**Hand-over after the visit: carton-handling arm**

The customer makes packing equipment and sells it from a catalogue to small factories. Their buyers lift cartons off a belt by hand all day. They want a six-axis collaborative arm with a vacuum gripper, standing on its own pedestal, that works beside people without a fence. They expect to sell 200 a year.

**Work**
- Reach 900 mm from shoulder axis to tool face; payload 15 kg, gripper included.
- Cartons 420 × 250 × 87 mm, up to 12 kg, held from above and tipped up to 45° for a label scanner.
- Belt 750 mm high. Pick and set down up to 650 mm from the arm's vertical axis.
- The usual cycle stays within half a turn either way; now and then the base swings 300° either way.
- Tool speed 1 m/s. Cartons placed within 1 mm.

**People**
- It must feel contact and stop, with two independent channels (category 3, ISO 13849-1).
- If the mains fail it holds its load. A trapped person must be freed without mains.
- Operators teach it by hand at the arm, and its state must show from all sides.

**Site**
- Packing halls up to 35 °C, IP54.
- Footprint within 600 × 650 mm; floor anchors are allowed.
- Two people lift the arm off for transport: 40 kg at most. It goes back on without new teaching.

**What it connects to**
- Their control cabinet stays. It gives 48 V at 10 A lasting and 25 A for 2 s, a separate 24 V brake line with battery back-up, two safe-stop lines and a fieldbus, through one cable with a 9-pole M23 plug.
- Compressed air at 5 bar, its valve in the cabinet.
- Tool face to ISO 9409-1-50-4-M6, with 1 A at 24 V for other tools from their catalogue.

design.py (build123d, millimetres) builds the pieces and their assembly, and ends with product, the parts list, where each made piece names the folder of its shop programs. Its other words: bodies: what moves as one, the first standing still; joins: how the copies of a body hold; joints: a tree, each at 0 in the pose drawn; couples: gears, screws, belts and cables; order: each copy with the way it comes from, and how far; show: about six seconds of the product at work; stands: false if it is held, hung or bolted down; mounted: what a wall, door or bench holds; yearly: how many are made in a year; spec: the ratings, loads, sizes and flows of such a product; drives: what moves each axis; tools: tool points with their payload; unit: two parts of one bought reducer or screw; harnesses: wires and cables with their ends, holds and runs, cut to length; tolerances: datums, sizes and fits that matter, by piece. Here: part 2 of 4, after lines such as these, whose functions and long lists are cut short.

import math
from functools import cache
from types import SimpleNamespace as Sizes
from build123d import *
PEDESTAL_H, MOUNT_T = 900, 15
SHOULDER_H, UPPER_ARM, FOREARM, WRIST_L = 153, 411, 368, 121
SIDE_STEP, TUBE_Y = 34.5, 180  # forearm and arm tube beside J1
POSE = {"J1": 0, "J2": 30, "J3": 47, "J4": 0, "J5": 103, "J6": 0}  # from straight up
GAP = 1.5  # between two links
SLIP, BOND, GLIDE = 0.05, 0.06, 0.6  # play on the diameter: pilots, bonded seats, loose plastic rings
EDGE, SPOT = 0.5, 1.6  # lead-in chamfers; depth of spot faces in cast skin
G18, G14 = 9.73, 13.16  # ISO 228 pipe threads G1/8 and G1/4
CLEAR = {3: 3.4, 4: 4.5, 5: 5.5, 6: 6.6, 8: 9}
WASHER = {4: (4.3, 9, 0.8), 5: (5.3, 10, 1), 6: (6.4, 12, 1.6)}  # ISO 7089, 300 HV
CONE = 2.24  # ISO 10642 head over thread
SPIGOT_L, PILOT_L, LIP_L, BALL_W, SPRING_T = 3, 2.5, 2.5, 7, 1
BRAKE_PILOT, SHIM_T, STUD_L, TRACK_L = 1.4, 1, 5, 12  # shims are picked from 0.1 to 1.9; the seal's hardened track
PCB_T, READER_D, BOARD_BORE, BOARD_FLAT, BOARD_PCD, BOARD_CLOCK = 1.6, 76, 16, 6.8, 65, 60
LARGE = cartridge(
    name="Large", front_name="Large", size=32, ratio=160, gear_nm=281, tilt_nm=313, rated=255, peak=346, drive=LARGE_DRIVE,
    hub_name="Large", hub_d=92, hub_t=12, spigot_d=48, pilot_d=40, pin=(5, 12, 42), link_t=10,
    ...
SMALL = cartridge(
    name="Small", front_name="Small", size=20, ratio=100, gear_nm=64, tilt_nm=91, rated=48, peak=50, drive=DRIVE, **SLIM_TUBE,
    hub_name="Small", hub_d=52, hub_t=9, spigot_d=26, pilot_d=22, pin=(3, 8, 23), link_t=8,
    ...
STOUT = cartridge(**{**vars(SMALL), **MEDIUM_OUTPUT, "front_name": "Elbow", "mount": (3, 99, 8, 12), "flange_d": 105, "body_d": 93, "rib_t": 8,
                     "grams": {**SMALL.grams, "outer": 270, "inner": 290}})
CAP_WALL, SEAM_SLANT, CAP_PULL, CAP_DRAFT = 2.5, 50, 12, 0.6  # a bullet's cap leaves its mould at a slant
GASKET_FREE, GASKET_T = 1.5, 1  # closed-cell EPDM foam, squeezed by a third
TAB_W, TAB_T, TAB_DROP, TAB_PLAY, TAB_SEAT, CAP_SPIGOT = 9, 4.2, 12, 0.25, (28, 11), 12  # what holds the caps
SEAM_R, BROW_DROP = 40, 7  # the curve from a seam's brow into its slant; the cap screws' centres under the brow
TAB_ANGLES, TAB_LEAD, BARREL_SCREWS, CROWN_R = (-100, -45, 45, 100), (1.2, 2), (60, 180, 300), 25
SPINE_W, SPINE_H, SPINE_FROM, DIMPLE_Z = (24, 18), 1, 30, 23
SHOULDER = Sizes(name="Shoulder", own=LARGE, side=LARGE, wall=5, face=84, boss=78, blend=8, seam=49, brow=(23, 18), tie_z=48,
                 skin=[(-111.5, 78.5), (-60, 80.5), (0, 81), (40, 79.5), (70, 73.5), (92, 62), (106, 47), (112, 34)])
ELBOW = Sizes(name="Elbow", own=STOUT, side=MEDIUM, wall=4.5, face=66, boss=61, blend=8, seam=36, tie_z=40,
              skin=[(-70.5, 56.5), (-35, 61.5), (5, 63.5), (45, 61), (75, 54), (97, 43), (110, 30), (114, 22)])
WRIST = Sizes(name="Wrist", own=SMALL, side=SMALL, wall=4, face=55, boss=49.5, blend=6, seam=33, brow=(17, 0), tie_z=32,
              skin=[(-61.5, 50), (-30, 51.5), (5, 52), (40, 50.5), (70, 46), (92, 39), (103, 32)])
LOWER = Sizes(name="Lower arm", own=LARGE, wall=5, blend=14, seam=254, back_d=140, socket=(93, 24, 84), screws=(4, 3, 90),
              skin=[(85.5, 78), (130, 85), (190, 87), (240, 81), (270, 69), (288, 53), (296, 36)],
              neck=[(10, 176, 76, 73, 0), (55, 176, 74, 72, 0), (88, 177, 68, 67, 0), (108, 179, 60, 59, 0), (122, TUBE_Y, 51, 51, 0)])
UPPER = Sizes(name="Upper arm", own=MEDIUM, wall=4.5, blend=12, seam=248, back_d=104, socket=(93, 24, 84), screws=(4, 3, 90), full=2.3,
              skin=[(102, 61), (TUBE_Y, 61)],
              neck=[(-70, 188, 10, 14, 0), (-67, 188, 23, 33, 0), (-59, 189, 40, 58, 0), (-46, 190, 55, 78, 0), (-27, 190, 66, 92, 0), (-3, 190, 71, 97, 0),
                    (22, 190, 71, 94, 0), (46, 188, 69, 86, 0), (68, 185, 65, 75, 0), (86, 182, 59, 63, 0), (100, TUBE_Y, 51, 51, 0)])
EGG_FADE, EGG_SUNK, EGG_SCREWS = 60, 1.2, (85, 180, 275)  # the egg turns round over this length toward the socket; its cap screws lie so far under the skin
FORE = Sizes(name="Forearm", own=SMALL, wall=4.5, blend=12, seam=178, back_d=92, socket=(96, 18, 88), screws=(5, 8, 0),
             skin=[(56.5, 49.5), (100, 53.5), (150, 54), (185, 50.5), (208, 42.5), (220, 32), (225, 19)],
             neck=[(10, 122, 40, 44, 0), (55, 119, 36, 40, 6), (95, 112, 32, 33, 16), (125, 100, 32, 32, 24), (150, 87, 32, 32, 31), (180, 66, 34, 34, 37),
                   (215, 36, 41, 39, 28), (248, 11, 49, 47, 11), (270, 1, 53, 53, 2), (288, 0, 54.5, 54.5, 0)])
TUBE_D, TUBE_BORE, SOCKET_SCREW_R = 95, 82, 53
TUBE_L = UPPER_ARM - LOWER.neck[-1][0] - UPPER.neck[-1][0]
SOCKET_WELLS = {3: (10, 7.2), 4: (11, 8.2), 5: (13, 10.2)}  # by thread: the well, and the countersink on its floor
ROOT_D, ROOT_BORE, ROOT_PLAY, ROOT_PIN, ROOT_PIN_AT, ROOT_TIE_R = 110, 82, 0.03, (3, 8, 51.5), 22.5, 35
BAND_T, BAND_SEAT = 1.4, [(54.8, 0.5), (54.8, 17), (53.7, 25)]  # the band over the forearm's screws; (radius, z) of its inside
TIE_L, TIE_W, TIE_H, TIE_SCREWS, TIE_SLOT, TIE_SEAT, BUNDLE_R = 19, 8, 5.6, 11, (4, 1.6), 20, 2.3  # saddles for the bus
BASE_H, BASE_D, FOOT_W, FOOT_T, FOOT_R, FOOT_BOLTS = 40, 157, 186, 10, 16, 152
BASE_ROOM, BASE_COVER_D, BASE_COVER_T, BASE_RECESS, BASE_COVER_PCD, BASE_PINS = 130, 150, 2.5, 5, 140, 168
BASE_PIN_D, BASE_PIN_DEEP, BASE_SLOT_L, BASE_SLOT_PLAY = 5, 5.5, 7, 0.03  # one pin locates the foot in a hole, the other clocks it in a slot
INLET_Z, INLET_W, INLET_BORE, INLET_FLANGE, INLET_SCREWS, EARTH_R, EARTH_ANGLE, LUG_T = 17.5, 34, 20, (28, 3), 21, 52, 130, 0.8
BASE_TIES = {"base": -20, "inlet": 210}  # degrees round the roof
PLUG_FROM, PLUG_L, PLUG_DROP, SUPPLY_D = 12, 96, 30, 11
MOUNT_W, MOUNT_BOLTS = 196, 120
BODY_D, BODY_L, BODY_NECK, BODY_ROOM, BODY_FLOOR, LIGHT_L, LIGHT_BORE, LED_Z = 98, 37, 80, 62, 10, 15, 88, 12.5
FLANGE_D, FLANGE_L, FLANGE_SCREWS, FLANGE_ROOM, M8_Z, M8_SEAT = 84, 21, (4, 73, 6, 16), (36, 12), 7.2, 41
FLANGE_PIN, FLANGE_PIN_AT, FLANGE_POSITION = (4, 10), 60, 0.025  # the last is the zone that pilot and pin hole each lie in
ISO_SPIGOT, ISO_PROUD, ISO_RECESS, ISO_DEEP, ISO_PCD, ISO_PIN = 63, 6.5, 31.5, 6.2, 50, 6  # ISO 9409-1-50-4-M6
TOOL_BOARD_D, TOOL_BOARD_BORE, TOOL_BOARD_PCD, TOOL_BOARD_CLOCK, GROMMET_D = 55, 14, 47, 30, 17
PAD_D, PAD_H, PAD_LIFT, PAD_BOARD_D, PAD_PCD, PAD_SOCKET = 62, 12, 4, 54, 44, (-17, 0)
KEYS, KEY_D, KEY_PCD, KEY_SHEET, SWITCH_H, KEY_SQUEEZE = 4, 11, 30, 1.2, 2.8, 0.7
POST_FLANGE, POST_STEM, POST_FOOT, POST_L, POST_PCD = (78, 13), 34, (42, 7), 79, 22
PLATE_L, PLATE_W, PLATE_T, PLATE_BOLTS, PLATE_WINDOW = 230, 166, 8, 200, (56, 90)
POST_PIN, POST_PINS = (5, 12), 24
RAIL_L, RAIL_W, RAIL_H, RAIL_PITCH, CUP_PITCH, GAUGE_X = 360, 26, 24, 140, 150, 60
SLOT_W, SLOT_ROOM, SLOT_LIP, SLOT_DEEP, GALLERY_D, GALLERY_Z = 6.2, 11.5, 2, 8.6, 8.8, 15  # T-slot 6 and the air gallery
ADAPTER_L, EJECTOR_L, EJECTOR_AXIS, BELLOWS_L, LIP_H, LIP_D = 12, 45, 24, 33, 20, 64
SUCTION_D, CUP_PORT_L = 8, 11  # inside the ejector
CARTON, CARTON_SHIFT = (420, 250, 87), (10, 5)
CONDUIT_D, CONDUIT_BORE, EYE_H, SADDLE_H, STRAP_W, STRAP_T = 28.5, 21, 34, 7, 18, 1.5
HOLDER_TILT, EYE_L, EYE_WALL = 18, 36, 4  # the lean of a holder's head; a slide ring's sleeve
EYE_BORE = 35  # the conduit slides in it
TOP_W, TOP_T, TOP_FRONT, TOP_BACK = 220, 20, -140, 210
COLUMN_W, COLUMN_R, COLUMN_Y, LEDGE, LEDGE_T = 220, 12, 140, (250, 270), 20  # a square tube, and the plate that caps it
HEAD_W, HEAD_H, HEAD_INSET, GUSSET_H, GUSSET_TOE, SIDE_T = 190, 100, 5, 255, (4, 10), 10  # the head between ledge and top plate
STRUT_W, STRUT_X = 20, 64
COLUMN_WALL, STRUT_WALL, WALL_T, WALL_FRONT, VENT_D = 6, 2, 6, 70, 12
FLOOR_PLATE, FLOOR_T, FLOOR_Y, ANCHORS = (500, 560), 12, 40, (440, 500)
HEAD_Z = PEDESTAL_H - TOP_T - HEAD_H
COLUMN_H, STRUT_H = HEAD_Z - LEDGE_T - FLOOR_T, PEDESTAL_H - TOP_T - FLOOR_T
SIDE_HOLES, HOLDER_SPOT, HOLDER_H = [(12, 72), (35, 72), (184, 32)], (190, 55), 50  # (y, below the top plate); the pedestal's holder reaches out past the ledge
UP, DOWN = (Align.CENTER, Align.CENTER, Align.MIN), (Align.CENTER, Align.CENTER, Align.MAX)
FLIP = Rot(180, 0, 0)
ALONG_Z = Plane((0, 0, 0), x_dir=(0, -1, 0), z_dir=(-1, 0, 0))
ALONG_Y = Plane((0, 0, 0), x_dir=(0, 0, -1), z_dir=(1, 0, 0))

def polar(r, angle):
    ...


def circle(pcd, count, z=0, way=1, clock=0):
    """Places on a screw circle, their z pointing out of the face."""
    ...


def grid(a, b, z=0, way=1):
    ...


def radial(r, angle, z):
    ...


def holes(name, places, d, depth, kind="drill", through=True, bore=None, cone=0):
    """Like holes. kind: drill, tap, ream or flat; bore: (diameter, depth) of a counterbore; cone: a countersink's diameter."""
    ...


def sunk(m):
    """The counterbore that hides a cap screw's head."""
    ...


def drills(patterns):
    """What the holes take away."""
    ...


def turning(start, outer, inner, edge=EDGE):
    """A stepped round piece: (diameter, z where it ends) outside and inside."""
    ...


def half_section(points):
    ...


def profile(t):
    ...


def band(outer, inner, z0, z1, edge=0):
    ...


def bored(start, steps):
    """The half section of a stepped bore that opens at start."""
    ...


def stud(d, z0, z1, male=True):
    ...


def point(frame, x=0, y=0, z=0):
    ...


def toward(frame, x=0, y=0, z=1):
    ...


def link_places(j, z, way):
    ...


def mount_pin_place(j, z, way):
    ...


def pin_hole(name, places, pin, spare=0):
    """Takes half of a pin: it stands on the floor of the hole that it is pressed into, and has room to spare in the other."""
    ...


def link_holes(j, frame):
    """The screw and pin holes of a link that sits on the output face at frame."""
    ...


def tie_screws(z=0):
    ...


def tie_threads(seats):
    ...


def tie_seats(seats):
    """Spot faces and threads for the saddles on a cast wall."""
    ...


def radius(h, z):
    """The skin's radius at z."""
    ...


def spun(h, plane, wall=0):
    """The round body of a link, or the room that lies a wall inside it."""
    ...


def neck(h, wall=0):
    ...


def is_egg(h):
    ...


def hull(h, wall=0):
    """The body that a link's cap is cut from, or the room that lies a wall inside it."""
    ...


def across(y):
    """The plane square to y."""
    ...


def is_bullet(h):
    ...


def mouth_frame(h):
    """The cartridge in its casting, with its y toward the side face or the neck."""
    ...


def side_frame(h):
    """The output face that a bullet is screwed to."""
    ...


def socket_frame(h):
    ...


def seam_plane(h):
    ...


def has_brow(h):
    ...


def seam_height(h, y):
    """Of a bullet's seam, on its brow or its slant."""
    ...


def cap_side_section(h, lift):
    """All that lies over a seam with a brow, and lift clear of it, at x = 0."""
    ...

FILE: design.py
def part_at_seam(shape, h, lift=0, keep=Keep.TOP):
    """The cap's side of the shape, or the housing's."""
    if not has_brow(h):
        return shape.split(seam_plane(h).offset(lift), keep)
    over = Solid.extrude(Pos(-2 * h.boss, 0, 0) * cap_side_section(h, lift), (4 * h.boss, 0, 0))
    with BuildPart() as side:
        add(shape)
        add(over, mode=Mode.INTERSECT if keep == Keep.TOP else Mode.SUBTRACT)
    return side.part


def seat_bore(j):
    return [(j.mouth_d, j.seat), (j.body_d, j.seat + j.rib_t + 1)]


def seat_holes(h):
    j = h.own
    return [holes("cartridge threads", [mouth_frame(h) * p for p in circle(*j.mount[1:3], j.seat, -1)], j.mount[0], j.rib_t, "tap"),
            pin_hole("cartridge pin", [mouth_frame(h) * p for p in mount_pin_place(j, j.seat, -1)], j.mount_pin)]


def bore_cutter(frame, start, steps):
    return frame * Solid.revolve(bored(start, steps), 360, Axis.Z)


def barrel_radius(h, angle, y):
    if not is_egg(h):
        return radius(h, y)
    ray = Axis((0, y, 0), toward(Rot(-90, 0, 0) * radial(0, angle - 90, 0)))
    return round(max((p - ray.position).dot(ray.direction) for p, _ in hull(h).find_intersection_points(ray)) - EGG_SUNK, 1)


def tab_drop(h, angle):
    return BROW_DROP if has_brow(h) and abs(angle) < 90 else TAB_DROP


def cap_fixings(h):
    """Each cap screw: its place on the skin, and how far in from there the cap's tab lies."""
    if not is_bullet(h):
        y = h.seam - CAP_SPIGOT / 2 - 0.5
        radii = {angle: barrel_radius(h, angle, y) for angle in (EGG_SCREWS if is_egg(h) else BARREL_SCREWS)}
        return [(Rot(-90, 0, 0) * radial(r, angle - 90, y), r - h.back_d / 2 + TAB_PLAY) for angle, r in radii.items()]
    fixings = []
    for angle in TAB_ANGLES:
        drop = tab_drop(h, angle)
        top = round(seam_height(h, -radius(h, h.seam) * math.cos(math.radians(angle))))
        r = radius(h, top - drop)
        place = Pos(*polar(r, angle - 90), top - drop) * Rot(CAP_PULL, 0, 0) * radial(0, angle - 90, 0)
        spare = [math.hypot(x, y) - radius(h, z) for x, y, z in (point(place, rise) for rise in (TAB_W / 2, -drop - 8))]
        fixings.append((place, round(max(spare) + h.wall + 1.4, 1)))
    return fixings


def cap_holes(h):
    if is_egg(h):  # its skin slopes, so the heads lie in shallow wells
        (well_d, cone), well = SOCKET_WELLS[3], 4
        return [holes("cap screws", [place * Pos(0, 0, well)], CLEAR[3], well + inset + 0.5, bore=(well_d, well - 0.6), cone=cone) for place, inset in cap_fixings(h)]
    return [holes("cap screws", [place], CLEAR[3], inset + 0.5, cone=CONE * 3 + 1) for place, inset in cap_fixings(h)]


def insert_holes(h):
    return [holes("inserts", [place * Pos(0, 0, -inset) for place, inset in cap_fixings(h)], 4, TAB_T)]


def bullet_skin(h):
    with BuildPart() as skin:
        add(spun(h, ALONG_Z))
        with BuildSketch(across(0)):
            Circle(h.boss)
        extrude(amount=h.face + 20)
        fillet(skin.edges(Select.NEW), h.blend)
        split(bisect_by=across(h.face), keep=Keep.BOTTOM)
    return skin.part


def tab_seats(h):
    """The milled faces that a bullet's cap is screwed against: the middle, the depth under the skin, and the height."""
    foot = (TAB_SEAT[0] - TAB_DROP) / 2
    heights = [TAB_SEAT[0] if tab_drop(h, angle) == TAB_DROP else foot + BROW_DROP + 2 for angle in TAB_ANGLES]
    return [(place * Pos(foot - high / 2, 0, TAB_PLAY - inset), inset, high) for (place, inset), high in zip(cap_fixings(h), heights)]


def bullet_room(h, stock=0):
    j, k = h.own, h.side
    with BuildPart() as room:
        add(spun(h, ALONG_Z, h.wall))
        with BuildSketch(across(0)):
            Circle(h.boss - h.wall - 1)
        extrude(amount=h.face)
        with BuildSketch(across(h.face - k.link_t - SPOT)):  # the wall that is screwed to the joint
            Circle(h.boss - 2)
        extrude(amount=h.face, mode=Mode.SUBTRACT)
        split(bisect_by=Plane(mouth_frame(h)).offset(j.seat + j.rib_t))
        for seat, inset, high in tab_seats(h):
            with Locations(seat * Pos(0, 0, -stock)):
                Box(high, TAB_SEAT[1], inset + stock + 4, align=UP, mode=Mode.SUBTRACT)
    return room.part


def head_seats(h):
    """Spot faces for the screws of the side face. Behind a brow they are one ring, which is back-faced through the pilot bore."""
    k, d = h.side, WASHER[h.side.link[0]][1] + 1
    if has_brow(h):
        return [holes("head seats", [side_frame(h) * Pos(0, 0, -k.link_t - SPOT) * FLIP], k.link[1] + d, SPOT, "flat", False)]
    return [holes("head seats", [side_frame(h) * p for p in link_places(k, -k.link_t - SPOT, -1)], d, SPOT, "flat", False)]


def bullet_tie(h):
    """The seat of the saddle that holds the bus inside the side face."""
    return Pos(0, h.face - h.side.link_t, h.tie_z) * Rot(90, 0, 0)


def make_bullet_housing(h):
    """Shoulder, elbow and wrist: holds one cartridge, and is screwed by its side face to the output of another."""
    shell = part_at_seam(bullet_skin(h) - bullet_room(h), h, keep=Keep.BOTTOM)
    with BuildPart() as housing:
        add(shell)
        add(bore_cutter(mouth_frame(h), GAP, seat_bore(h.own)), mode=Mode.SUBTRACT)
        add(bore_cutter(side_frame(h) * FLIP, 0, [(h.side.spigot_d, h.side.link_t + 2)]), mode=Mode.SUBTRACT)
        for pattern in head_seats(h) + tie_seats([bullet_tie(h)]):
            add(drills([pattern]), mode=Mode.SUBTRACT)
        add(drills(seat_holes(h) + link_holes(h.side, side_frame(h)) + cap_holes(h)), mode=Mode.SUBTRACT)
    return housing.part


def cap_bores(h):
    """Drilled after moulding. The wrist's cap also passes the button board's screws and plug."""
    top = h.skin[-1][0]
    return insert_holes(h) + [holes("pad screws", circle(PAD_PCD, 2, top + PAD_LIFT, 1, 90), 2.6, PAD_LIFT + CAP_WALL),
                              holes("pad plug", [Pos(*PAD_SOCKET, top)], 13, CAP_WALL)] * (h is WRIST)


def spine(h):
    """The raised strip on a cap, opposite the side face: it grows out of the skin and narrows toward the crown."""
    top = h.skin[-1][0]
    rises = [(SPINE_FROM - 8, -SPINE_H), (SPINE_FROM + 12, 0.8 * SPINE_H), (top - 40, SPINE_H), (top - 22, SPINE_H), (top - 14, SPINE_H), (top - 7, -SPINE_H)]
    with BuildPart() as strip:
        with BuildSketch(ALONG_Z):
            with BuildLine():
                crest = Spline([(radius(h, z) + rise, z) for z, rise in rises])
                floor = Spline([(radius(h, z) - 1.5 * SPINE_H, z) for z, _ in rises])
                for t in (0, 1):
                    Line(crest @ t, floor @ t)
            make_face()
        revolve(axis=Axis.Z)
        with BuildSketch(Plane.XZ):
            Polygon((-SPINE_W[0] / 2, 0), (SPINE_W[0] / 2, 0), (SPINE_W[1] / 2, top), (-SPINE_W[1] / 2, top), align=None)
        extrude(amount=top, mode=Mode.INTERSECT)
    return strip.part


def bullet_cap_blank(h):
    top = h.skin[-1][0]
    with BuildPart() as webs:
        for place, inset in cap_fixings(h):  # a web ties each tab to the wall
            with BuildSketch(Plane(place * Pos(0, 0, -inset - 1) * Rot(0, -90, 0))):
                Rectangle(inset + 2, 1.2, align=(Align.MIN, Align.CENTER))
            extrude(amount=top, taper=-CAP_DRAFT)
    with BuildPart() as tabs:
        add(part_at_seam(webs.part, h, GASKET_T + 0.5))
        for place, inset in cap_fixings(h):
            with BuildSketch(Plane(place * Pos(TAB_W / 2, 0, -inset - 0.05) * Rot(0, -90, 0))):
                Rectangle(TAB_T - 0.1, TAB_W, align=(Align.MAX, Align.CENTER))
                with Locations((-TAB_T, 0)):  # cored out
                    Polygon((2.2, 0), (-0.5, 3.8), (-0.5, -3.8), align=None, mode=Mode.SUBTRACT)
            extrude(amount=top + 20, taper=-CAP_DRAFT)
            with BuildSketch(Plane(place * Pos(TAB_W / 2, 0, -inset) * Rot(90, 0, 0))):  # lead-in
                deep, long = TAB_LEAD
                Polygon((long, -2 * deep), (long, deep), (-2 * long, deep), align=None)
            extrude(amount=TAB_W, both=True, mode=Mode.SUBTRACT)
        add(spun(h, ALONG_Z, CAP_WALL / 2), mode=Mode.INTERSECT)
    with BuildPart() as shell:
        add(spun(h, ALONG_Z))
        if h is not WRIST:
            fillet(shell.edges().sort_by(Axis.Z)[-1], CROWN_R)
        add(spun(h, ALONG_Z, CAP_WALL), mode=Mode.SUBTRACT)
    with BuildPart() as cap:
        add(part_at_seam(shell.part, h, GASKET_T))
        add(tabs.part)
        if h is WRIST:  # posts for the button board
            with Locations(*circle(PAD_PCD, 2, top, 1, 90)):
                Cone(3.6, 2.5, PAD_LIFT, align=UP)
        if h is SHOULDER:  # the round dimple opposite J2
            with Locations(radial(radius(h, DIMPLE_Z) + 79.2, -90, DIMPLE_Z) * Rot(0, 90, 0)):
                Sphere(80, rotation=(0, 0, 90), mode=Mode.SUBTRACT)
        else:
            add(spine(h))
    return cap.part


def barrel_skin(h):
    mouth, r = h.skin[0]
    with BuildPart() as skin:
        if is_egg(h):
            add(hull(h))
            with BuildSketch(across(h.skin[-1][0])):
                Circle(r)
            extrude(amount=mouth - h.skin[-1][0] - 20)
            fillet(skin.edges(Select.NEW), h.blend)
            split(bisect_by=across(mouth))
        else:
            add(spun(h, ALONG_Y))
            add(neck(h))
            fillet(skin.edges(Select.NEW), h.blend)
    return skin.part


def widest(h):
    return max(row[2] for row in h.neck) if is_egg(h) else max(r for _, r in h.skin)


def barrel_room(h):
    """At both ends of the upper arm the cartridge's rib runs up into the socket's floor, so the core has no thin fin between them."""
    j, reach = h.own, widest(h) + 5 if h is FORE else h.neck[-1][0]
    with BuildPart() as room:
        add(hull(h, h.wall))
        if not is_egg(h):
            add(neck(h, h.wall + 0.5))
        for y, way in ((h.skin[0][0] - GAP + j.seat + j.rib_t, -1), (h.seam - CAP_SPIGOT - 1, 1)):  # the ribs for cartridge and cap
            with BuildSketch(across(y)):
                Circle(reach)
            extrude(amount=way * widest(h) * 1.5, mode=Mode.SUBTRACT)
        split(bisect_by=Plane(socket_frame(h)).offset(h.socket[1] + 4))
    return room.part


def socket_screw_places(h, r=SOCKET_SCREW_R):
    z, (_, count, clock) = h.socket[1] / 2, h.screws
    return [radial(r, clock + k * 360 / count, z) for k in range(count)]


def socket_holes(h):
    places, (well_d, cone) = [socket_frame(h) * p for p in socket_screw_places(h)], SOCKET_WELLS[h.screws[0]]
    well = 2 if h is FORE else 10
    return [holes("socket screws", [p * Pos(0, 0, well) for p in places], CLEAR[h.screws[0]], well + SOCKET_SCREW_R - h.socket[0] / 2 + 0.5, bore=(well_d, well - 0.3), cone=cone)]


def root_pin_place(z, way):
    return circle(2 * ROOT_PIN[2], 1, z, way, ROOT_PIN_AT)


def socket_pin_holes(h):
    return [pin_hole("root pin", [socket_frame(h) * p for p in root_pin_place(0, -1)], ROOT_PIN, 0.5)] * (h is FORE)


def socket_bore(h):
    d, depth, throat = h.socket
    return [(d, depth), (throat, depth + 5)]


def make_barrel_housing(h):
    """The two ends of the upper arm, and the forearm: a barrel for one cartridge, and a neck that ends in a socket."""
    with BuildPart() as housing:
        add(barrel_skin(h))
        add(barrel_room(h), mode=Mode.SUBTRACT)
        split(bisect_by=seam_plane(h), keep=Keep.BOTTOM)
        add(bore_cutter(mouth_frame(h), GAP, seat_bore(h.own)), mode=Mode.SUBTRACT)
        add(bore_cutter(seam_plane(h).location * FLIP, 0, [(h.back_d, CAP_SPIGOT + 2)]), mode=Mode.SUBTRACT)
        add(bore_cutter(socket_frame(h), 0, socket_bore(h)), mode=Mode.SUBTRACT)
        add(drills(seat_holes(h) + cap_holes(h) + socket_holes(h) + socket_pin_holes(h)), mode=Mode.SUBTRACT)
    return housing.part


def barrel_cap_blank(h):
    start, lean = h.seam - CAP_SPIGOT, math.tan(math.radians(CAP_DRAFT))
    crown = max(y + half_y for _, y, _, half_y, _ in h.neck) if is_egg(h) else h.skin[-1][0]
    r, height = h.back_d / 2 - TAB_PLAY - 0.02, crown - start
    with BuildPart() as spigot:
        with BuildSketch(ALONG_Y):
            Polygon((r - 1.8, start), (r - 0.6, start), (r, start + 0.8), (r + height * lean, start + height), (r - 1.8 - height * lean, start + height), align=None)
        revolve(axis=Axis.Y)
        with BuildSketch(across(start + 1)):  # pads for the inserts
            for place, _ in cap_fixings(h):
                x, _, z = toward(place)
                with Locations(Rot(0, 0, math.degrees(math.atan2(-x, -z))) * Pos(r - 1, 0)):
                    Rectangle(TAB_T - 1.1, TAB_W, align=(Align.MAX, Align.CENTER))
        extrude(amount=height, taper=-CAP_DRAFT)
        add(hull(h, CAP_WALL / 2), mode=Mode.INTERSECT)
    with BuildPart() as cap:
        add(hull(h))
        if not is_egg(h):
            fillet(cap.edges().sort_by(Axis.Y)[-1], CROWN_R)
        add(hull(h, CAP_WALL), mode=Mode.SUBTRACT)
        split(bisect_by=across(h.seam + GASKET_T))
        add(spigot.part)
    return cap.part


def cap_blank(h):
    return bullet_cap_blank(h) if is_bullet(h) else barrel_cap_blank(h)


def make_cap(h):
    with BuildPart() as cap:
        add(cap_blank(h))
        add(drills(cap_bores(h)), mode=Mode.SUBTRACT)
    return cap.part


def seam_face(h, wall):
    """The link's section at its seam, a wall inside the skin, laid flat."""
    lower = (seam_plane(h).location.inverse() * hull(h, wall)).split(Plane.XY, Keep.BOTTOM)
    return lower.faces().filter_by(Plane.XY).sort_by(Axis.Z)[-1]


def brow_rim(h):
    """The faces of the rim along a seam with a brow, in the frame of its slant."""
    wall = part_at_seam(hull(h, 0.2) - hull(h, h.wall), h, keep=Keep.BOTTOM)
    rim = [face for face in wall.faces() if face.geom_type in (GeomType.PLANE, GeomType.CYLINDER) and face.center().Z > h.skin[0][0] / 2]
    return Shell([face.moved(seam_plane(h).location.inverse()) for face in rim])


def make_gasket(h):
    with BuildPart() as gasket:
        if has_brow(h):  # cut flat, it lies in the seam's curve
            add(Solid.thicken(brow_rim(h), GASKET_FREE))
        else:
            with BuildSketch():
                if is_bullet(h):
                    for wall, mode in ((0.2, Mode.ADD), (h.wall, Mode.SUBTRACT)):
                        add(seam_face(h, wall), mode=mode)
                else:
                    if is_egg(h):
                        add(seam_face(h, 0.5))
                    else:
                        Circle(round(radius(h, h.seam + GASKET_T), 1))
                    Circle(h.back_d / 2, mode=Mode.SUBTRACT)
            extrude(amount=GASKET_FREE)
    return gasket.part


TUBE_TIES = {name: radial(TUBE_BORE / 2, 90, z) * FLIP * Rot(0, 0, 90) for name, z in (("tube foot", -LOWER.socket[1] / 2), ("tube head", TUBE_L + UPPER.socket[1] / 2))}
SPIGOT_WALL = (LOWER.socket[0] - TUBE_BORE) / 2 - BOND


def tube_tie_screws(seat):
    """They come from outside, and lie sunk under the socket."""
    return [seat * p * FLIP for p in tie_screws(-SPIGOT_WALL)]


def arm_tube_plan():
    d, depth, _ = LOWER.socket
    places = [end * p for end in (FLIP, Pos(0, 0, TUBE_L) * Rot(0, 0, 180)) for p in socket_screw_places(LOWER, d / 2)]
    return (turning(0.5 - depth, [(d - 2 * BOND, 0), (TUBE_D, TUBE_L), (d - 2 * BOND, TUBE_L + depth - 0.5)], [(TUBE_BORE, TUBE_L + depth - 0.5)], 0.3),
            [holes("socket threads", places, LOWER.screws[0], (d - TUBE_BORE) / 2, "tap"),
             holes("saddle screws", [p for seat in TUBE_TIES.values() for p in tube_tie_screws(seat)], CLEAR[3], SPIGOT_WALL, cone=CONE * 3 + 1)])


def make_arm_tube():
    shape, patterns = arm_tube_plan()
    with BuildPart() as tube:
        revolve(profile(shape), Axis.Z)
        add(drills(patterns), mode=Mode.SUBTRACT)
    return tube.part


def make_tube_saddle():
    """Its back has the curve of the arm tube's bore; it takes two inserts."""
    with BuildPart() as saddle:
        with BuildSketch():
            SlotOverall(TIE_L + 1, TIE_W + 1, 90)
        extrude(amount=TIE_H)
        with Locations(Pos(0, 0, TUBE_BORE / 2) * Rot(90, 0, 0)):
            Cylinder(TUBE_BORE / 2, 2 * TIE_L, mode=Mode.INTERSECT)
        with Locations((0, 0, TIE_H / 2)):
            Box(2 * TIE_W, *TIE_SLOT, mode=Mode.SUBTRACT)
        with Locations(*tie_screws(TIE_H)):
            Hole(2)
    return saddle.part


ROOT_TIE = Pos(ROOT_TIE_R, 0, STOUT.link_t) * Rot(0, 0, 180)


def forearm_root_plan():
    """The forearm sits on it dry, dowelled and screwed, and draws off to bare the screws of J4."""
    (d, depth, _), floor = FORE.socket, STOUT.link_t
    end = floor + depth - 0.5
    return (turning(0, [(ROOT_D, floor), (d - ROOT_PLAY, end)], [(STOUT.spigot_d, floor), (ROOT_BORE, end)]),
            link_holes(STOUT, FLIP) + [holes("socket threads", [Pos(0, 0, floor) * p for p in socket_screw_places(FORE, d / 2)], FORE.screws[0], (d - ROOT_BORE) / 2, "tap"),
                                       pin_hole("forearm pin", root_pin_place(floor, 1), ROOT_PIN), tie_threads([ROOT_TIE])])


def make_forearm_root():
    shape, patterns = forearm_root_plan()
    with BuildPart() as root:
        revolve(profile(shape), Axis.Z)
        add(drills(patterns), mode=Mode.SUBTRACT)
    return root.part


def make_forearm_band():
    """Stretched over the root and the forearm's screws, it keeps dust and water from them; it rolls back for service."""
    with BuildPart() as sleeve:
        revolve(half_section(BAND_SEAT + [(r + BAND_T, z) for r, z in reversed(BAND_SEAT)]), Axis.Z)
    return sleeve.part


# ================================================================ base
INLET = radial(FOOT_W / 2, 180, INLET_Z)
ROOF_Z = BASE_H - LARGE.link_t
PIN_HOLE_AT, PIN_SLOT_AT = circle(BASE_PINS, 2, 0, -1, 90)
PIN_SLOT = (BASE_SLOT_L, BASE_PIN_D + BASE_SLOT_PLAY)
EARTH = Pos(*polar(EARTH_R, EARTH_ANGLE), ROOF_Z - 2 * SPOT) * FLIP

ROOF_TIES = {name: Rot(0, 0, angle) * Pos(EARTH_R, 0, ROOF_Z) * FLIP for name, angle in BASE_TIES.items()}


def base_holes():
    return link_holes(LARGE, Pos(0, 0, BASE_H)) + tie_seats(ROOF_TIES.values()) + [
        holes("foot bolts", grid(FOOT_BOLTS, FOOT_BOLTS, FOOT_T), CLEAR[8], FOOT_T, bore=(16, SPOT)),
        holes("head seats", link_places(LARGE, ROOF_Z - SPOT, -1), WASHER[LARGE.link[0]][1] + 1, SPOT, "flat", False),
        holes("earth thread", [EARTH * Pos(0, 0, SPOT)], 4, 9, "tap", False, bore=(18, SPOT)),
        holes("cover threads", circle(BASE_COVER_PCD, 4, BASE_RECESS, -1, 45), 3, 8, "tap", False),
        holes("locating pin", [PIN_HOLE_AT], BASE_PIN_D, BASE_PIN_DEEP, "ream", False),
        holes("inlet", [INLET], INLET_BORE, (FOOT_W - BASE_ROOM) / 2 + 2),
        holes("inlet threads", [INLET * p for p in grid(INLET_SCREWS, INLET_SCREWS)], 3, 8, "tap", False)]


def base_blank(stock=0):
    """As cast, with stock on the faces that are milled."""
    r, inner, lean = BASE_D / 2, BASE_ROOM / 2, 0.8
    with BuildPart() as blank:
        with BuildSketch(Plane.XY.offset(FOOT_T)):
            RectangleRounded(FOOT_W - 1, FOOT_W - 1, FOOT_R)
        extrude(amount=-FOOT_T - stock, taper=-2)
        with BuildSketch(Plane.XZ):
            with BuildLine():
                flare = RadiusArc((r + lean + 11, FOOT_T), (r + lean, FOOT_T + 11), 12)
                Polyline(flare @ 1, (r - stock * lean / (BASE_H - FOOT_T - 11), BASE_H + stock), (0, BASE_H + stock), (0, FOOT_T), flare @ 0)
            make_face()
        revolve(axis=Axis.Z)
        with BuildSketch(Plane.XY.offset(INLET_Z + 15)):  # boss of the inlet
            with Locations((-FOOT_W / 2 - 1.5, 0)):
                RectangleRounded(24, INLET_W, 3, align=(Align.MIN, Align.CENTER))
        extrude(amount=-INLET_Z - 15 - stock, taper=-2)
        with BuildSketch(Plane.XZ) as room:
            Polygon((0, -5), (inner + 1, -5), (inner, ROOF_Z - SPOT), (0, ROOF_Z - SPOT), align=None)
            fillet(room.vertices().group_by(Axis.Y)[-1].sort_by(Axis.X)[-1], 3)
        revolve(axis=Axis.Z, mode=Mode.SUBTRACT)
        with Locations(EARTH):  # boss of the earth screw
            Cone(7, 6.5, 2 * SPOT)
    return blank.part


def make_base():
    with BuildPart() as base:
        add(base_blank())
        split(bisect_by=Plane(INLET), keep=Keep.BOTTOM)
        Cylinder(BASE_COVER_D / 2 + 0.5, BASE_RECESS, align=UP, mode=Mode.SUBTRACT)
        add(bore_cutter(Pos(0, 0, BASE_H) * FLIP, 0, [(LARGE.spigot_d, LARGE.link_t + 2)]), mode=Mode.SUBTRACT)
        for pattern in base_holes():
            add(drills([pattern]), mode=Mode.SUBTRACT)
        with BuildSketch(Plane(PIN_SLOT_AT)):  # it points at the other pin's hole, and so takes up the scatter of their distance
            SlotOverall(*PIN_SLOT, 90)
        extrude(amount=-BASE_PIN_DEEP, mode=Mode.SUBTRACT)
    return base.part


def base_cover_holes():
    return [holes("base screws", circle(BASE_COVER_PCD, 4, 0, -1, 45), CLEAR[3], BASE_COVER_T, cone=CONE * 3 + 1)]


def make_base_cover():
    with BuildPart() as cover:
        Cylinder(BASE_COVER_D / 2, BASE_COVER_T, align=UP)
        add(drills(base_cover_holes()), mode=Mode.SUBTRACT)
    return cover.part


def make_base_gasket():
    with BuildPart() as gasket:
        Cylinder(BASE_COVER_D / 2, GASKET_FREE, align=UP)
        Hole(BASE_ROOM / 2 + 1)
        with PolarLocations(BASE_COVER_PCD / 2, 4, 45):
            Hole(2)
    return gasket.part


def make_arm_socket():
    side, thick = INLET_FLANGE
    with BuildPart() as socket:
        with BuildSketch():
            RectangleRounded(side, side, 3)
            with GridLocations(INLET_SCREWS, INLET_SCREWS, 2, 2):
                Circle(CLEAR[3] / 2, mode=Mode.SUBTRACT)
        extrude(amount=thick)
        revolve(profile(turning(-10, [(INLET_BORE - 0.2, 0), (21, PLUG_FROM), (23, PLUG_FROM + 8)], [(0, 8), (18, PLUG_FROM + 8)])), Axis.Z)
    return socket.part


def make_arm_plug():
    """M23 coupling nut, body, and an elbow that leads the cable toward +x."""
    with BuildPart() as plug:
        revolve(profile(turning(PLUG_FROM, [(28, 38), (24, 46), (27, 70), (24, PLUG_L)], [(23, PLUG_FROM + 8), (0, PLUG_L)], 0.8)), Axis.Z)
        with Locations((0, 0, PLUG_FROM + 4)):
            with PolarLocations(15, 16):
                Cylinder(1.6, 18, align=UP, mode=Mode.SUBTRACT)
        with Locations(radial(0, 0, PLUG_L)):
            Sphere(12.5)
            Cylinder(10.5, PLUG_DROP - 10, align=UP)
            Cylinder(8, PLUG_DROP, align=UP)
    return plug.part


def make_tie_mount():
    with BuildPart() as mount:
        with BuildSketch():
            SlotOverall(TIE_L, TIE_W, 90)
        extrude(amount=TIE_H)
        with Locations((0, 0, TIE_H / 2 + 0.3)):
            Box(2 * TIE_W, *TIE_SLOT, mode=Mode.SUBTRACT)
        with Locations(*tie_screws(TIE_H)):
            CounterSinkHole(CLEAR[3] / 2, CONE * 3 / 2, counter_sink_angle=90)
    return mount.part


# ================================================================ flange unit and button pad
def flange_pin_place(z, way):
    return circle(FLANGE_SCREWS[1], 1, z, way, FLANGE_PIN_AT)


def flange_body_plan():
    screws, pin = link_holes(SMALL, FLIP)
    return (turning(0, [(BODY_NECK, LIGHT_L), (BODY_D, BODY_L)], [(SMALL.spigot_d, BODY_FLOOR), (BODY_ROOM, BODY_L)]),
            [screws, pin, holes("head seats", [FLIP * p for p in link_places(SMALL, -BODY_FLOOR, -1)], WASHER[SMALL.link[0]][1] + 1, BODY_FLOOR - SMALL.link_t, "flat", False),
             holes("standoff threads", circle(TOOL_BOARD_PCD, 3, BODY_FLOOR, 1, TOOL_BOARD_CLOCK), 3, 6.8, "tap", False),
             holes("flange threads", circle(*FLANGE_SCREWS[1:3], BODY_L, 1, 30), 4, 8, "tap", False),
             pin_hole("flange pin", flange_pin_place(BODY_L, 1), FLANGE_PIN),
             holes("light leads", [radial(BODY_NECK / 2, 90, LED_Z)], 4, (BODY_NECK - BODY_ROOM) / 2)])


def make_flange_body():
    shape, patterns = flange_body_plan()
    with BuildPart() as body:
        revolve(profile(shape), Axis.Z)
        for pattern in patterns:
            add(drills([pattern]), mode=Mode.SUBTRACT)
    return body.part


def light_ring_plan():
    return turning(0, [(BODY_D, LIGHT_L)], [(BODY_NECK + 2 * BOND, 3), (LIGHT_BORE, LIGHT_L)]), []


def make_light_ring():
    with BuildPart() as ring:
        revolve(profile(light_ring_plan()[0]), Axis.Z)
    return ring.part


def make_led_strip():
    with BuildPart() as strip:
        revolve(band(BODY_NECK + 0.8, BODY_NECK + 0.04, 0, 5), Axis.Z)
        with Locations((0, 0, 2.5)):
            with PolarLocations(BODY_NECK / 2 + 0.7, 24):
                Box(1, 2, 2)
    return strip.part


def m8_places():
    return [radial(M8_SEAT, angle, M8_Z) for angle in (0, 180)]


def tool_flange_plan():
    rim = FLANGE_L - ISO_PROUD
    return (turning(-PILOT_L, [(BODY_ROOM - SLIP, 0), (FLANGE_D, rim), (ISO_SPIGOT, FLANGE_L)], [FLANGE_ROOM, (0, FLANGE_L - ISO_DEEP), (ISO_RECESS, FLANGE_L)]),
            [holes("body screws", circle(*FLANGE_SCREWS[1:3], rim, 1, 30), CLEAR[4], rim, bore=sunk(4)),
             pin_hole("body pin", flange_pin_place(0, -1), FLANGE_PIN, 0.5),
             holes("tool threads", circle(ISO_PCD, 4, FLANGE_L, 1, 45), 6, 11, "tap", False),
             holes("tool pin", circle(ISO_PCD, 1, FLANGE_L, 1, 90), ISO_PIN, ISO_DEEP, "ream", False),
             holes("socket threads", [p * Pos(0, 0, 1) for p in m8_places()], 10, M8_SEAT - FLANGE_ROOM[0] / 2 + 2, "tap", bore=(13, 1))])


def make_tool_flange():
    shape, patterns = tool_flange_plan()
    with BuildPart() as flange:
        revolve(profile(shape), Axis.Z)
        add(drills(patterns), mode=Mode.SUBTRACT)
    return flange.part


def make_tool_socket():
    with BuildPart() as socket:
        revolve(profile(turning(-9, [(10, 0), (12.5, 4)], [(0, -2), (8, 4)], 0.4)), Axis.Z)
        Cylinder(2.8, 6)
    return socket.part


def make_tool_board():
    with BuildPart() as board:
        with BuildSketch():
            Circle(TOOL_BOARD_D / 2)
            Circle(TOOL_BOARD_BORE / 2, mode=Mode.SUBTRACT)
            with PolarLocations(TOOL_BOARD_PCD / 2, 3, TOOL_BOARD_CLOCK):
                Circle(1.6, mode=Mode.SUBTRACT)
        extrude(amount=PCB_T)
    return board.part


def make_grommet():
    with BuildPart() as grommet:
        revolve(profile(turning(-2, [(GROMMET_D, 0), (TOOL_BOARD_BORE, PCB_T), (GROMMET_D, PCB_T + 2)], [(3.3, PCB_T + 2)])), Axis.Z)
    return grommet.part


def make_button_board():
    with BuildPart() as board:
        Cylinder(PAD_BOARD_D / 2, PCB_T, align=UP)
        with PolarLocations(PAD_PCD / 2, 2, 90):
            Hole(1.35)
    return board.part


KEYPAD_Z = PAD_LIFT + PCB_T + SWITCH_H


def make_keypad():
    rim, foot = PAD_BOARD_D / 2, -SWITCH_H - KEY_SQUEEZE
    with BuildPart() as pad:
        Cylinder(PAD_BOARD_D / 2, KEY_SHEET, align=UP)
        revolve(half_section([(rim, 0), (rim - 0.1, foot), (rim - 1.5, foot), (rim - 1.6, 0)]), Axis.Z)  # squeezed between board and bezel
        with PolarLocations(KEY_PCD / 2, KEYS, 45):
            Cone(KEY_D / 2, KEY_D / 2 - 0.3, PAD_H + 1 - KEYPAD_Z, align=UP)
        fillet(pad.edges().group_by(Axis.Z)[-1], 0.8)
        with PolarLocations(PAD_PCD / 2, 2, 90):
            Hole(2.6)  # tight on the bezel's posts
    return pad.part


def make_pad_gasket():
    with BuildPart() as gasket:
        Cylinder(PAD_D / 2, GASKET_FREE, align=UP)
        Hole(PAD_D / 2 - CAP_WALL - 1)
    return gasket.part


def make_pad_bezel():
    with BuildPart() as bezel:
        with Locations((0, 0, GASKET_T)):
            Cylinder(PAD_D / 2, PAD_H - GASKET_T, align=UP)
        fillet(bezel.edges().sort_by(Axis.Z)[-1], 2.5)
        Cylinder(PAD_D / 2 - CAP_WALL, KEYPAD_Z + KEY_SHEET, align=UP, mode=Mode.SUBTRACT)
        with PolarLocations(KEY_PCD / 2, KEYS, 45):
            Hole(KEY_D / 2 + 0.3)
        with Locations(*circle(PAD_PCD, 2, PAD_LIFT + PCB_T, 1, 90)):
            Cylinder(2.8, SWITCH_H + KEY_SHEET, align=UP)
            Cylinder(0.85, 5.4, align=UP, mode=Mode.SUBTRACT)
    return bezel.part


# ================================================================ gripper
def gripper_post_plan():
    return (turning(-5, [(ISO_RECESS - SLIP, 0), POST_FLANGE, (POST_STEM, POST_L - POST_FOOT[1]), (POST_FOOT[0], POST_L)], [(0, POST_L)]),
            [holes("flange screws", circle(ISO_PCD, 4, 0, -1, 45), CLEAR[6], POST_FLANGE[1]),
             holes("tool pin", circle(ISO_PCD, 1, 0, -1, 90), ISO_PIN, 6.5, "ream", False),
             pin_hole("plate pins", circle(POST_PINS, 2, POST_L), POST_PIN),
             holes("plate threads", circle(POST_PCD, 4, POST_L, 1, 45), 6, 14, "tap", False)])


def make_gripper_post():
    shape, patterns = gripper_post_plan()
    with BuildPart() as post:
        revolve(profile(shape), Axis.Z)
        add(drills(patterns), mode=Mode.SUBTRACT)
    return post.part


def gripper_plate_holes():
    return [holes("post pins", circle(POST_PINS, 2, 0, -1), POST_PIN[0], PLATE_T, "ream")]


def gripper_plate_blank():
    with BuildPart() as plate:
        with BuildSketch():
            RectangleRounded(PLATE_L, PLATE_W, 8)
            with GridLocations(PLATE_L / 2 + 10, 0, 2, 1):  # windows
                RectangleRounded(*PLATE_WINDOW, 12, mode=Mode.SUBTRACT)
            with GridLocations(PLATE_BOLTS, RAIL_PITCH, 2, 2):
                Circle(CLEAR[6] / 2, mode=Mode.SUBTRACT)
            with PolarLocations(POST_PCD / 2, 4, 45):
                Circle(CLEAR[6] / 2, mode=Mode.SUBTRACT)
        extrude(amount=PLATE_T)
    return plate.part


def make_gripper_plate():
    with BuildPart() as plate:
        add(gripper_plate_blank())
        add(drills(gripper_plate_holes()), mode=Mode.SUBTRACT)
    return plate.part


def rail_outline():
    """(y, z) round the extrusion: a T-slot toward the plate, a shallow flute in each side."""
    w = RAIL_W / 2
    half = [(SLOT_ROOM / 2, SLOT_DEEP), (SLOT_ROOM / 2, SLOT_LIP), (SLOT_W / 2, SLOT_LIP), (SLOT_W / 2, 0), (w - 1, 0), (w, 1), (w, 9), (w - 2, 10.5), (w - 2, 13.5), (w, 15),
            (w, RAIL_H - 1), (w - 1, RAIL_H)]
    return half + [(-y, z) for y, z in reversed(half)]


def rail_ends():
    return [radial(RAIL_L / 2, angle, GALLERY_Z) for angle in (0, 180)]


def rail_holes():
    return [holes("ports", [Pos(x, 0, RAIL_H) for x in (-CUP_PITCH, GAUGE_X, 0, CUP_PITCH)], G18, 7.5, "tap"), holes("ends", rail_ends(), G18, 9, "tap", False)]


def make_rail():
    with BuildPart() as rail:
        with BuildSketch(Plane.YZ):
            Polygon(*rail_outline(), align=None)
            with Locations((0, GALLERY_Z)):
                Circle(GALLERY_D / 2, mode=Mode.SUBTRACT)
        extrude(amount=RAIL_L / 2, both=True)
        add(drills(rail_holes()), mode=Mode.SUBTRACT)
    return rail.part


def make_slot_nut():
    with BuildPart() as nut:
        with BuildSketch(Plane.YZ.offset(-6)):
            Polygon((-5.3, 0), (-5.3, -3.2), (-3.5, -5), (3.5, -5), (5.3, -3.2), (5.3, 0), (2.95, 0), (2.95, 0.9), (-2.95, 0.9), (-2.95, 0), align=None)
        extrude(amount=17)
        Hole(3)
    return nut.part


def make_ejector_stud():
    with BuildPart() as adapter:
        with BuildSketch():
            RegularPolygon(11, 6, major_radius=False)
        extrude(amount=ADAPTER_L)
        Cylinder(G18 / 2, 5.5, align=DOWN)
        Hole(2.5)
    return adapter.part


def make_ejector_body():
    """Air comes down to the nozzle at +x, draws on the cup's port and leaves by the silencer at -x."""
    with BuildPart() as body:
        revolve(profile(turning(0, [(24, EJECTOR_AXIS + 11), (28, EJECTOR_L)], [(5, 8), (0, EJECTOR_AXIS), (SUCTION_D, EJECTOR_L - CUP_PORT_L), (G14, EJECTOR_L)], 1)), Axis.Z)
        with Locations(radial(0, 0, EJECTOR_AXIS)):
            Cylinder(11, 60)
            Cylinder(8, 37, align=UP)
            with Locations((0, 0, 9)):
                Cylinder(G18 / 2, 40, align=DOWN, mode=Mode.SUBTRACT)
        with Locations(radial(0, 90, EJECTOR_AXIS)):
            Cylinder(5, 30)
            Cylinder(5, 8, mode=Mode.SUBTRACT)
        with Locations((4, 0, 7)):
            Box(8, 3, 3, mode=Mode.SUBTRACT)
        with Locations((7, 0, 7)):
            Cylinder(1, EJECTOR_AXIS - 7, align=UP, mode=Mode.SUBTRACT)
        with Locations((0, 0, EJECTOR_L)):  # the cup's port, open to the nozzle's chamber
            CounterBoreHole(SUCTION_D / 2, G14 / 2, CUP_PORT_L, EJECTOR_L - EJECTOR_AXIS)
    return body.part


def make_ejector_silencer():
    with BuildPart() as silencer:
        revolve(profile(turning(-6, [(G18, 0), (22, 12), (17, 38)], [(6, 38)], 0.6)), Axis.Z)
        with PolarLocations(11, 8):
            Cylinder(1.5, 12, align=UP, mode=Mode.SUBTRACT)
    return silencer.part


def make_cup_fitting():
    with BuildPart() as fitting:
        Cylinder(G14 / 2, 9, align=DOWN)
        with BuildSketch():
            RegularPolygon(11, 6, major_radius=False)
        extrude(amount=3)
        Hole(3)
    return fitting.part


def make_cup_bellows():
    with BuildPart() as bellows:
        with BuildSketch(Plane.XZ) as wall:
            Polygon((3, 3), (19, 3), (21, 8), (17, 10), (28, 15), (28, 23), (17, 30), (17, BELLOWS_L), (13, BELLOWS_L), (13, 29), (25, 21), (25, 17), (13, 11), (13, 7), (3, 7), align=None)
            fillet(wall.vertices().group_by(Axis.X)[-1], 4)
        revolve(axis=Axis.Z)
    return bellows.part


def make_cup_lip():
    r = LIP_D / 2
    with BuildPart() as lip:
        revolve(half_section([(13, 0), (19, 0), (20, 7), (23, 12), (r, LIP_H - 1.5), (r, LIP_H), (r - 4, LIP_H), (19, 14), (13, 9)]), Axis.Z)
    return lip.part


def make_air_elbow():
    with BuildPart() as elbow:
        Cylinder(G18 / 2, 6, align=DOWN)
        with BuildSketch():
            RegularPolygon(6.5, 6, major_radius=False)
        extrude(amount=5)
        Cylinder(6, 20, align=UP)
        with Locations(radial(-7.5, 0, 15)):
            Cylinder(7.5, 28.5, align=UP)
            Cylinder(6, 31, align=UP)
        with Locations(radial(0, 0, 15)):
            Cylinder(4, 24, align=UP, mode=Mode.SUBTRACT)
        Hole(2.8, 16)
    return elbow.part


def make_port_plug():
    with BuildPart() as plug:
        Cylinder(G18 / 2, 5.5, align=DOWN)
        Cylinder(7, 3, align=UP)
        with BuildSketch(Plane.XY.offset(3)):
            RegularPolygon(2.5, 6, major_radius=False)
        extrude(amount=-4, mode=Mode.SUBTRACT)
    return plug.part


def make_air_gauge():
    with BuildPart() as gauge:
        with Locations((0, 0, 2)):
            Box(32, 28, 16, align=UP)
        fillet(gauge.edges(), 2)
        Cylinder(7, 2, align=UP)
        Cylinder(G18 / 2, 5.5, align=DOWN)
    return gauge.part


def make_carton():
    with BuildPart() as carton:
        Box(*CARTON, align=UP)
        fillet(carton.edges(), 3)
    return carton.part


def make_conduit_holder(height, tilt, studded=False):
    """Grips the conduit near its end. The head leans toward the loop."""
    with BuildPart() as holder:
        Cone(14, 11, height - 8, align=UP)
        with Locations(Pos(0, 0, height) * Rot(0, 90 + tilt, 0)):
            Cylinder(CONDUIT_D / 2 + 5, 30)
            Cylinder(CONDUIT_D / 2, 50, mode=Mode.SUBTRACT)
        if studded:
            Cylinder(3, 9, align=DOWN)
        else:
            Hole(3, 12)
    return holder.part


def make_slide_ring():
    """A sleeve with rounded mouths: the conduit slides and turns in it, so that its loops lend each other their slack."""
    with BuildPart() as ring:
        Cone(14, 11, EYE_H - EYE_BORE / 2 - 1.5, align=UP)
        with Locations(radial(0, 0, EYE_H)):
            Cylinder(EYE_BORE / 2 + EYE_WALL, EYE_L)
            Cylinder(EYE_BORE / 2, EYE_L, mode=Mode.SUBTRACT)
        fillet(ring.edges().filter_by(GeomType.CIRCLE).filter_by(lambda edge: abs(edge.radius - EYE_BORE / 2) < 0.01), EYE_WALL - 1.5)
        Hole(3, 12)
    return ring.part


def make_strap(d):
    with BuildPart() as strap:
        Cylinder(d / 2 + STRAP_T, STRAP_W)
        Hole(d / 2)
    return strap.part


def make_saddle(d):
    with BuildPart() as saddle:
        with Locations((d / 4, 0, 0)):
            Box(d / 4 + SADDLE_H, 32, STRAP_W, align=(Align.MIN, Align.CENTER, Align.CENTER))
        fillet(saddle.edges().filter_by(Axis.Z).group_by(Axis.X)[-1], 2)
        Cylinder(d / 2 + STRAP_T, STRAP_W, mode=Mode.SUBTRACT)
        with Locations(radial(d / 2 + SADDLE_H, 0, 0)):
            Cylinder(3, 9, align=UP)
    return saddle.part


# ================================================================ pedestal
def pedestal_top_holes():
    return [holes("mounting threads", grid(MOUNT_BOLTS, MOUNT_BOLTS, TOP_T), 8, TOP_T, "tap")]


def pedestal_top_blank():
    with BuildPart() as top:
        with BuildSketch():
            with Locations((0, TOP_FRONT)):
                RectangleRounded(TOP_W, TOP_BACK - TOP_FRONT, 2, align=(Align.CENTER, Align.MIN))
        extrude(amount=TOP_T)
    return top.part


def make_pedestal_top():
    with BuildPart() as top:
        add(pedestal_top_blank())
        add(drills(pedestal_top_holes()), mode=Mode.SUBTRACT)
    return top.part


def make_square_tube(side, corner, wall, length):
    with BuildPart() as tube:
        with BuildSketch():
            RectangleRounded(side, side, corner)
            RectangleRounded(side - 2 * wall, side - 2 * wall, corner - wall, mode=Mode.SUBTRACT)
        extrude(amount=length)
    return tube.part


def make_pedestal_column():
    return make_square_tube(COLUMN_W, COLUMN_R, COLUMN_WALL, COLUMN_H)


def make_pedestal_strut():
    """Props the front of the top plate."""
    return make_square_tube(STRUT_W, 2 * STRUT_WALL, STRUT_WALL, STRUT_H)


def make_pedestal_ledge():
    with BuildPart() as ledge:
        with BuildSketch():
            RectangleRounded(*LEDGE, 3)
            Circle(LEDGE_T, mode=Mode.SUBTRACT)  # vents the column
        extrude(amount=LEDGE_T)
    return ledge.part


def pedestal_side_blank():
    """A cheek of the head, which reaches round the ledge and down the column's front as a gusset; x is the product's y, and y the height over the ledge."""
    front, back, column, notch = TOP_FRONT + HEAD_INSET, TOP_BACK - HEAD_INSET, COLUMN_Y - COLUMN_W / 2, COLUMN_Y - LEDGE[1] / 2 - EDGE
    toe = HEAD_H - GUSSET_H
    with BuildPart() as side:
        with BuildSketch():
            Polygon((notch, 0), (back, 0), (back, HEAD_H), (front, HEAD_H), (front, HEAD_H - GUSSET_TOE[1]), (column - GUSSET_TOE[0], toe), (column, toe),
                    (column, -LEDGE_T - EDGE), (notch, -LEDGE_T - EDGE), align=None)
            with Locations(*[(y, HEAD_H - drop) for y, drop in SIDE_HOLES]):
                Circle(5, mode=Mode.SUBTRACT)
        extrude(amount=SIDE_T)
    return side.part


def pedestal_side_holes():
    return [holes("holder thread", [Pos(HOLDER_SPOT[0], HEAD_H - HOLDER_SPOT[1], SIDE_T)], 6, SIDE_T, "tap")]


def make_pedestal_side():
    with BuildPart() as side:
        add(pedestal_side_blank())
        add(drills(pedestal_side_holes()), mode=Mode.SUBTRACT)
    return side.part


def make_pedestal_wall():
    with BuildPart() as wall:
        with BuildSketch():
            Rectangle(HEAD_W - 2 * SIDE_T, HEAD_H, align=(Align.CENTER, Align.MIN))
            with Locations((0, HEAD_H / 2)):  # vents the head
                Circle(VENT_D / 2, mode=Mode.SUBTRACT)
        extrude(amount=WALL_T)
    return wall.part


def make_floor_plate():
    with BuildPart() as plate:
        with BuildSketch():
            RectangleRounded(*FLOOR_PLATE, 25)
            with GridLocations(*ANCHORS, 2, 2):  # for M16 floor anchors
                Circle(9, mode=Mode.SUBTRACT)
        extrude(amount=FLOOR_T)
    return plate.part


def mounting_plate_holes():
    return [holes("pedestal screws", grid(MOUNT_BOLTS, MOUNT_BOLTS, MOUNT_T), CLEAR[8], MOUNT_T, bore=(14, 8.5)),
            holes("foot threads", grid(FOOT_BOLTS, FOOT_BOLTS, MOUNT_T), 8, MOUNT_T, "tap"),
            holes("locating pins", circle(BASE_PINS, 2, MOUNT_T, 1, 90), BASE_PIN_D, 7, "ream", False)]


def make_mounting_plate():
    with BuildPart() as plate:
        Box(MOUNT_W, MOUNT_W, MOUNT_T, align=UP)
        add(drills(mounting_plate_holes()), mode=Mode.SUBTRACT)
    return plate.part


# ================================================================ frames of the links
BACK = Rot(0, 180, 0)
BASE_AT = Pos(0, 0, PEDESTAL_H + MOUNT_T)
AXIS_1 = BASE_AT * Pos(0, 0, SHOULDER_H) * Rot(0, 0, POSE["J1"])
AXIS_2 = AXIS_1 * Rot(0, POSE["J2"], 0)
AXIS_3 = AXIS_2 * Pos(0, SIDE_STEP, UPPER_ARM) * Rot(0, POSE["J3"], 0)
AXIS_4 = AXIS_3 * Rot(0, 0, POSE["J4"])
AXIS_5 = AXIS_4 * Pos(0, 0, FOREARM) * Rot(0, POSE["J5"], 0)
AXIS_6 = AXIS_5 * Pos(0, 0, WRIST_L) * Rot(0, 0, POSE["J6"])  # on the face of the tool flange
SHOULDER.at, LOWER.at, UPPER.at = AXIS_1, AXIS_2, AXIS_2 * Pos(0, 0, UPPER_ARM) * BACK
ELBOW.at, FORE.at, WRIST.at = AXIS_3 * BACK, AXIS_4 * Pos(0, 0, FOREARM) * BACK, AXIS_5 * BACK
TUBE_AT = LOWER.at * socket_frame(LOWER) * FLIP
ROOT_AT = FORE.at * socket_frame(FORE) * Pos(0, 0, -STOUT.link_t)
UNIT_AT = AXIS_6 * Rot(0, 0, 180) * Pos(0, 0, -BODY_L - FLANGE_L)
FLANGE_AT = UNIT_AT * Pos(0, 0, BODY_L)
TOOL_AT = FLANGE_AT * Pos(0, 0, FLANGE_L)
PAD_AT = WRIST.at * Pos(0, 0, WRIST.skin[-1][0])
RAILS_AT = [TOOL_AT * Pos(0, side * RAIL_PITCH / 2, POST_L + PLATE_T) for side in (1, -1)]
ELBOWS_AT = [rail * rail_ends()[0] * Rot(0, 0, swivel) for rail, swivel in zip(RAILS_AT, (-30, 30))]
STRAP_ROW = FORE.neck[4]
STRAPS = {"Upper arm": (TUBE_D, TUBE_AT * Pos(0, 0, 32) * Rot(0, 0, 180), 114),
          "Forearm": (2 * STRAP_ROW[2] + 0.8, FORE.at * Pos(0, STRAP_ROW[1], STRAP_ROW[0]) * Rot(STRAP_ROW[4], 0, 0) * Rot(0, 0, -5), 103),
          "Flange": (BODY_D, UNIT_AT * Pos(0, 0, (LIGHT_L + BODY_L) / 2) * Rot(0, 0, -45), 48)}  # diameter, place, swivel of the holder
HOLDERS_AT = [Pos(HEAD_W / 2, HOLDER_SPOT[0], HEAD_Z + HEAD_H - HOLDER_SPOT[1]) * Rot(0, 90, 0) * Rot(0, 0, 112),
              *[at * radial(d / 2 + SADDLE_H, 0, 0) * Rot(0, 0, swivel) for d, at, swivel in STRAPS.values()]]
TIES_AT = {**{name: BASE_AT * seat for name, seat in ROOF_TIES.items()}, **{h.name: h.at * bullet_tie(h) for h in (SHOULDER, ELBOW, WRIST)},
           **{name: TUBE_AT * seat for name, seat in TUBE_TIES.items()}, "forearm": ROOT_AT * ROOT_TIE}

# ================================================================ parts list, joins and order of assembly
pieces, places, joins = {}, {}, []
bodies = {name: [] for name in ("pedestal", "shoulder", "upper arm", "elbow", "forearm", "wrist", "tool")}
WHITE, BEIGE, RED = "#eeeeea paint", "#cfc3a0 paint", "#a3201e paint"
CAST, ALLOY, STEEL, ACETAL, S235, FOAM = "aluminium A356", "aluminium 6061-T6", "alloy steel 42CrMo4", "acetal (POM)", "mild steel S235", "foam"


def made(name, material, finish, **more):
    pieces[name] = {"folder": name.lower().replace(" ", "_"), "material": material, "finish": finish, **more}
    return name


def bought(name, sold_as, material=None, finish=None, grams=None, **more):
    pieces[name] = {k: v for k, v in {"bought": sold_as, "material": material, "finish": finish, "grams": grams, **more}.items() if v}
    return name


def copy(piece, body, place):
    places.setdefault(piece, []).append(place)
    name = f"{piece}-{len(places[piece])}"
    bodies.setdefault(body, []).append(name)
    return name


def step(steps, names, frame, travel):
    """They come along the frame's z: from its plus side if travel is positive."""
    steps.append({"put": names, "from": toward(frame, 0, 0, travel), "travel": abs(travel)})
    return names


def fit(steps, piece, body, place, travel, to=None, how=None):
    name = step(steps, [copy(piece, body, place)], place, travel)[0]
    if to:
        joins.append([name, to, how])
    return name


def fit_all(steps, piece, body, spots, travel):
    return step(steps, [copy(piece, body, p) for p in spots], spots[0], travel)


def fit_group(steps, name, inner, frame, travel):
    steps.append({"group": name, "steps": inner})
    step(steps, ["@" + name], frame, travel)


def cap_screw(m, length):
    return bought(f"Screw M{m}x{length}", f"ISO4762 M{m}x{length}", finish="zinc steel" if m == 8 else None)


def sunk_screw(m, length):
    return bought(f"Countersunk screw M{m}x{length}", f"ISO10642 M{m}x{length}", finish="stainless steel")


def dowel(d, length):
    return bought(f"Pin {d}x{length}", f"ISO2338 {d}x{length}")


def standoff(length):
    return bought(f"Standoff M3x{length}", f"male-female hexagon standoff M3 x {length} + {STUD_L}, 5.5 across flats, brass", "brass", "brass", round(0.23 * length, 1),
                  threads=[stud(3, -0.75, -STUD_L), stud(3, length, length / 4, False)])


def screw_down(steps, size, body, frame, spots):
    return fit_all(steps, cap_screw(size[0], size[-1]), body, [frame * p for p in spots], size[-1] + 2)


def press_pins(steps, pin, body, frame, spots, into):
    """Each stands half its length out of the face."""
    joins.extend([name, into, "press"] for name in fit_all(steps, dowel(*pin[:2]), body, [frame * p * Pos(0, 0, -pin[1] / 2) for p in spots], 40))


def ball_bearing(steps, size, outside, inside, place, travel, play=""):
    number = f"{68 if size[2] == BALL_W else 67}{2 if size[0] == 15 else size[0] // 5:02d}"
    sold_as = "sealed ball bearing {}, {} x {} x {}".format(number + play, *size)
    grams = round((size[1] ** 2 - size[0] ** 2) * size[2] / 480)
    return step(steps, [copy(bought(f"Bearing {number} {ring} ring", sold_as, "bearing steel", "ground steel", grams), body, place)
                        for ring, body in (("outer", outside), ("inner", inside))], place, travel)


def shim(bore, d):
    return bought(f"Shim {bore}", f"steel shim {bore} x {d}, picked from 0.1 to 1.9 in steps of 0.05", "spring steel", "bright steel", round((d * d - bore * bore) / 160, 1))


def lip_seal(shaft, outside, w):
    return bought(f"Lip seal {shaft}", f"rotary lip seal {shaft} x {outside} x {w}", "rubber NBR", "black rubber", round(outside * w / 80, 1))
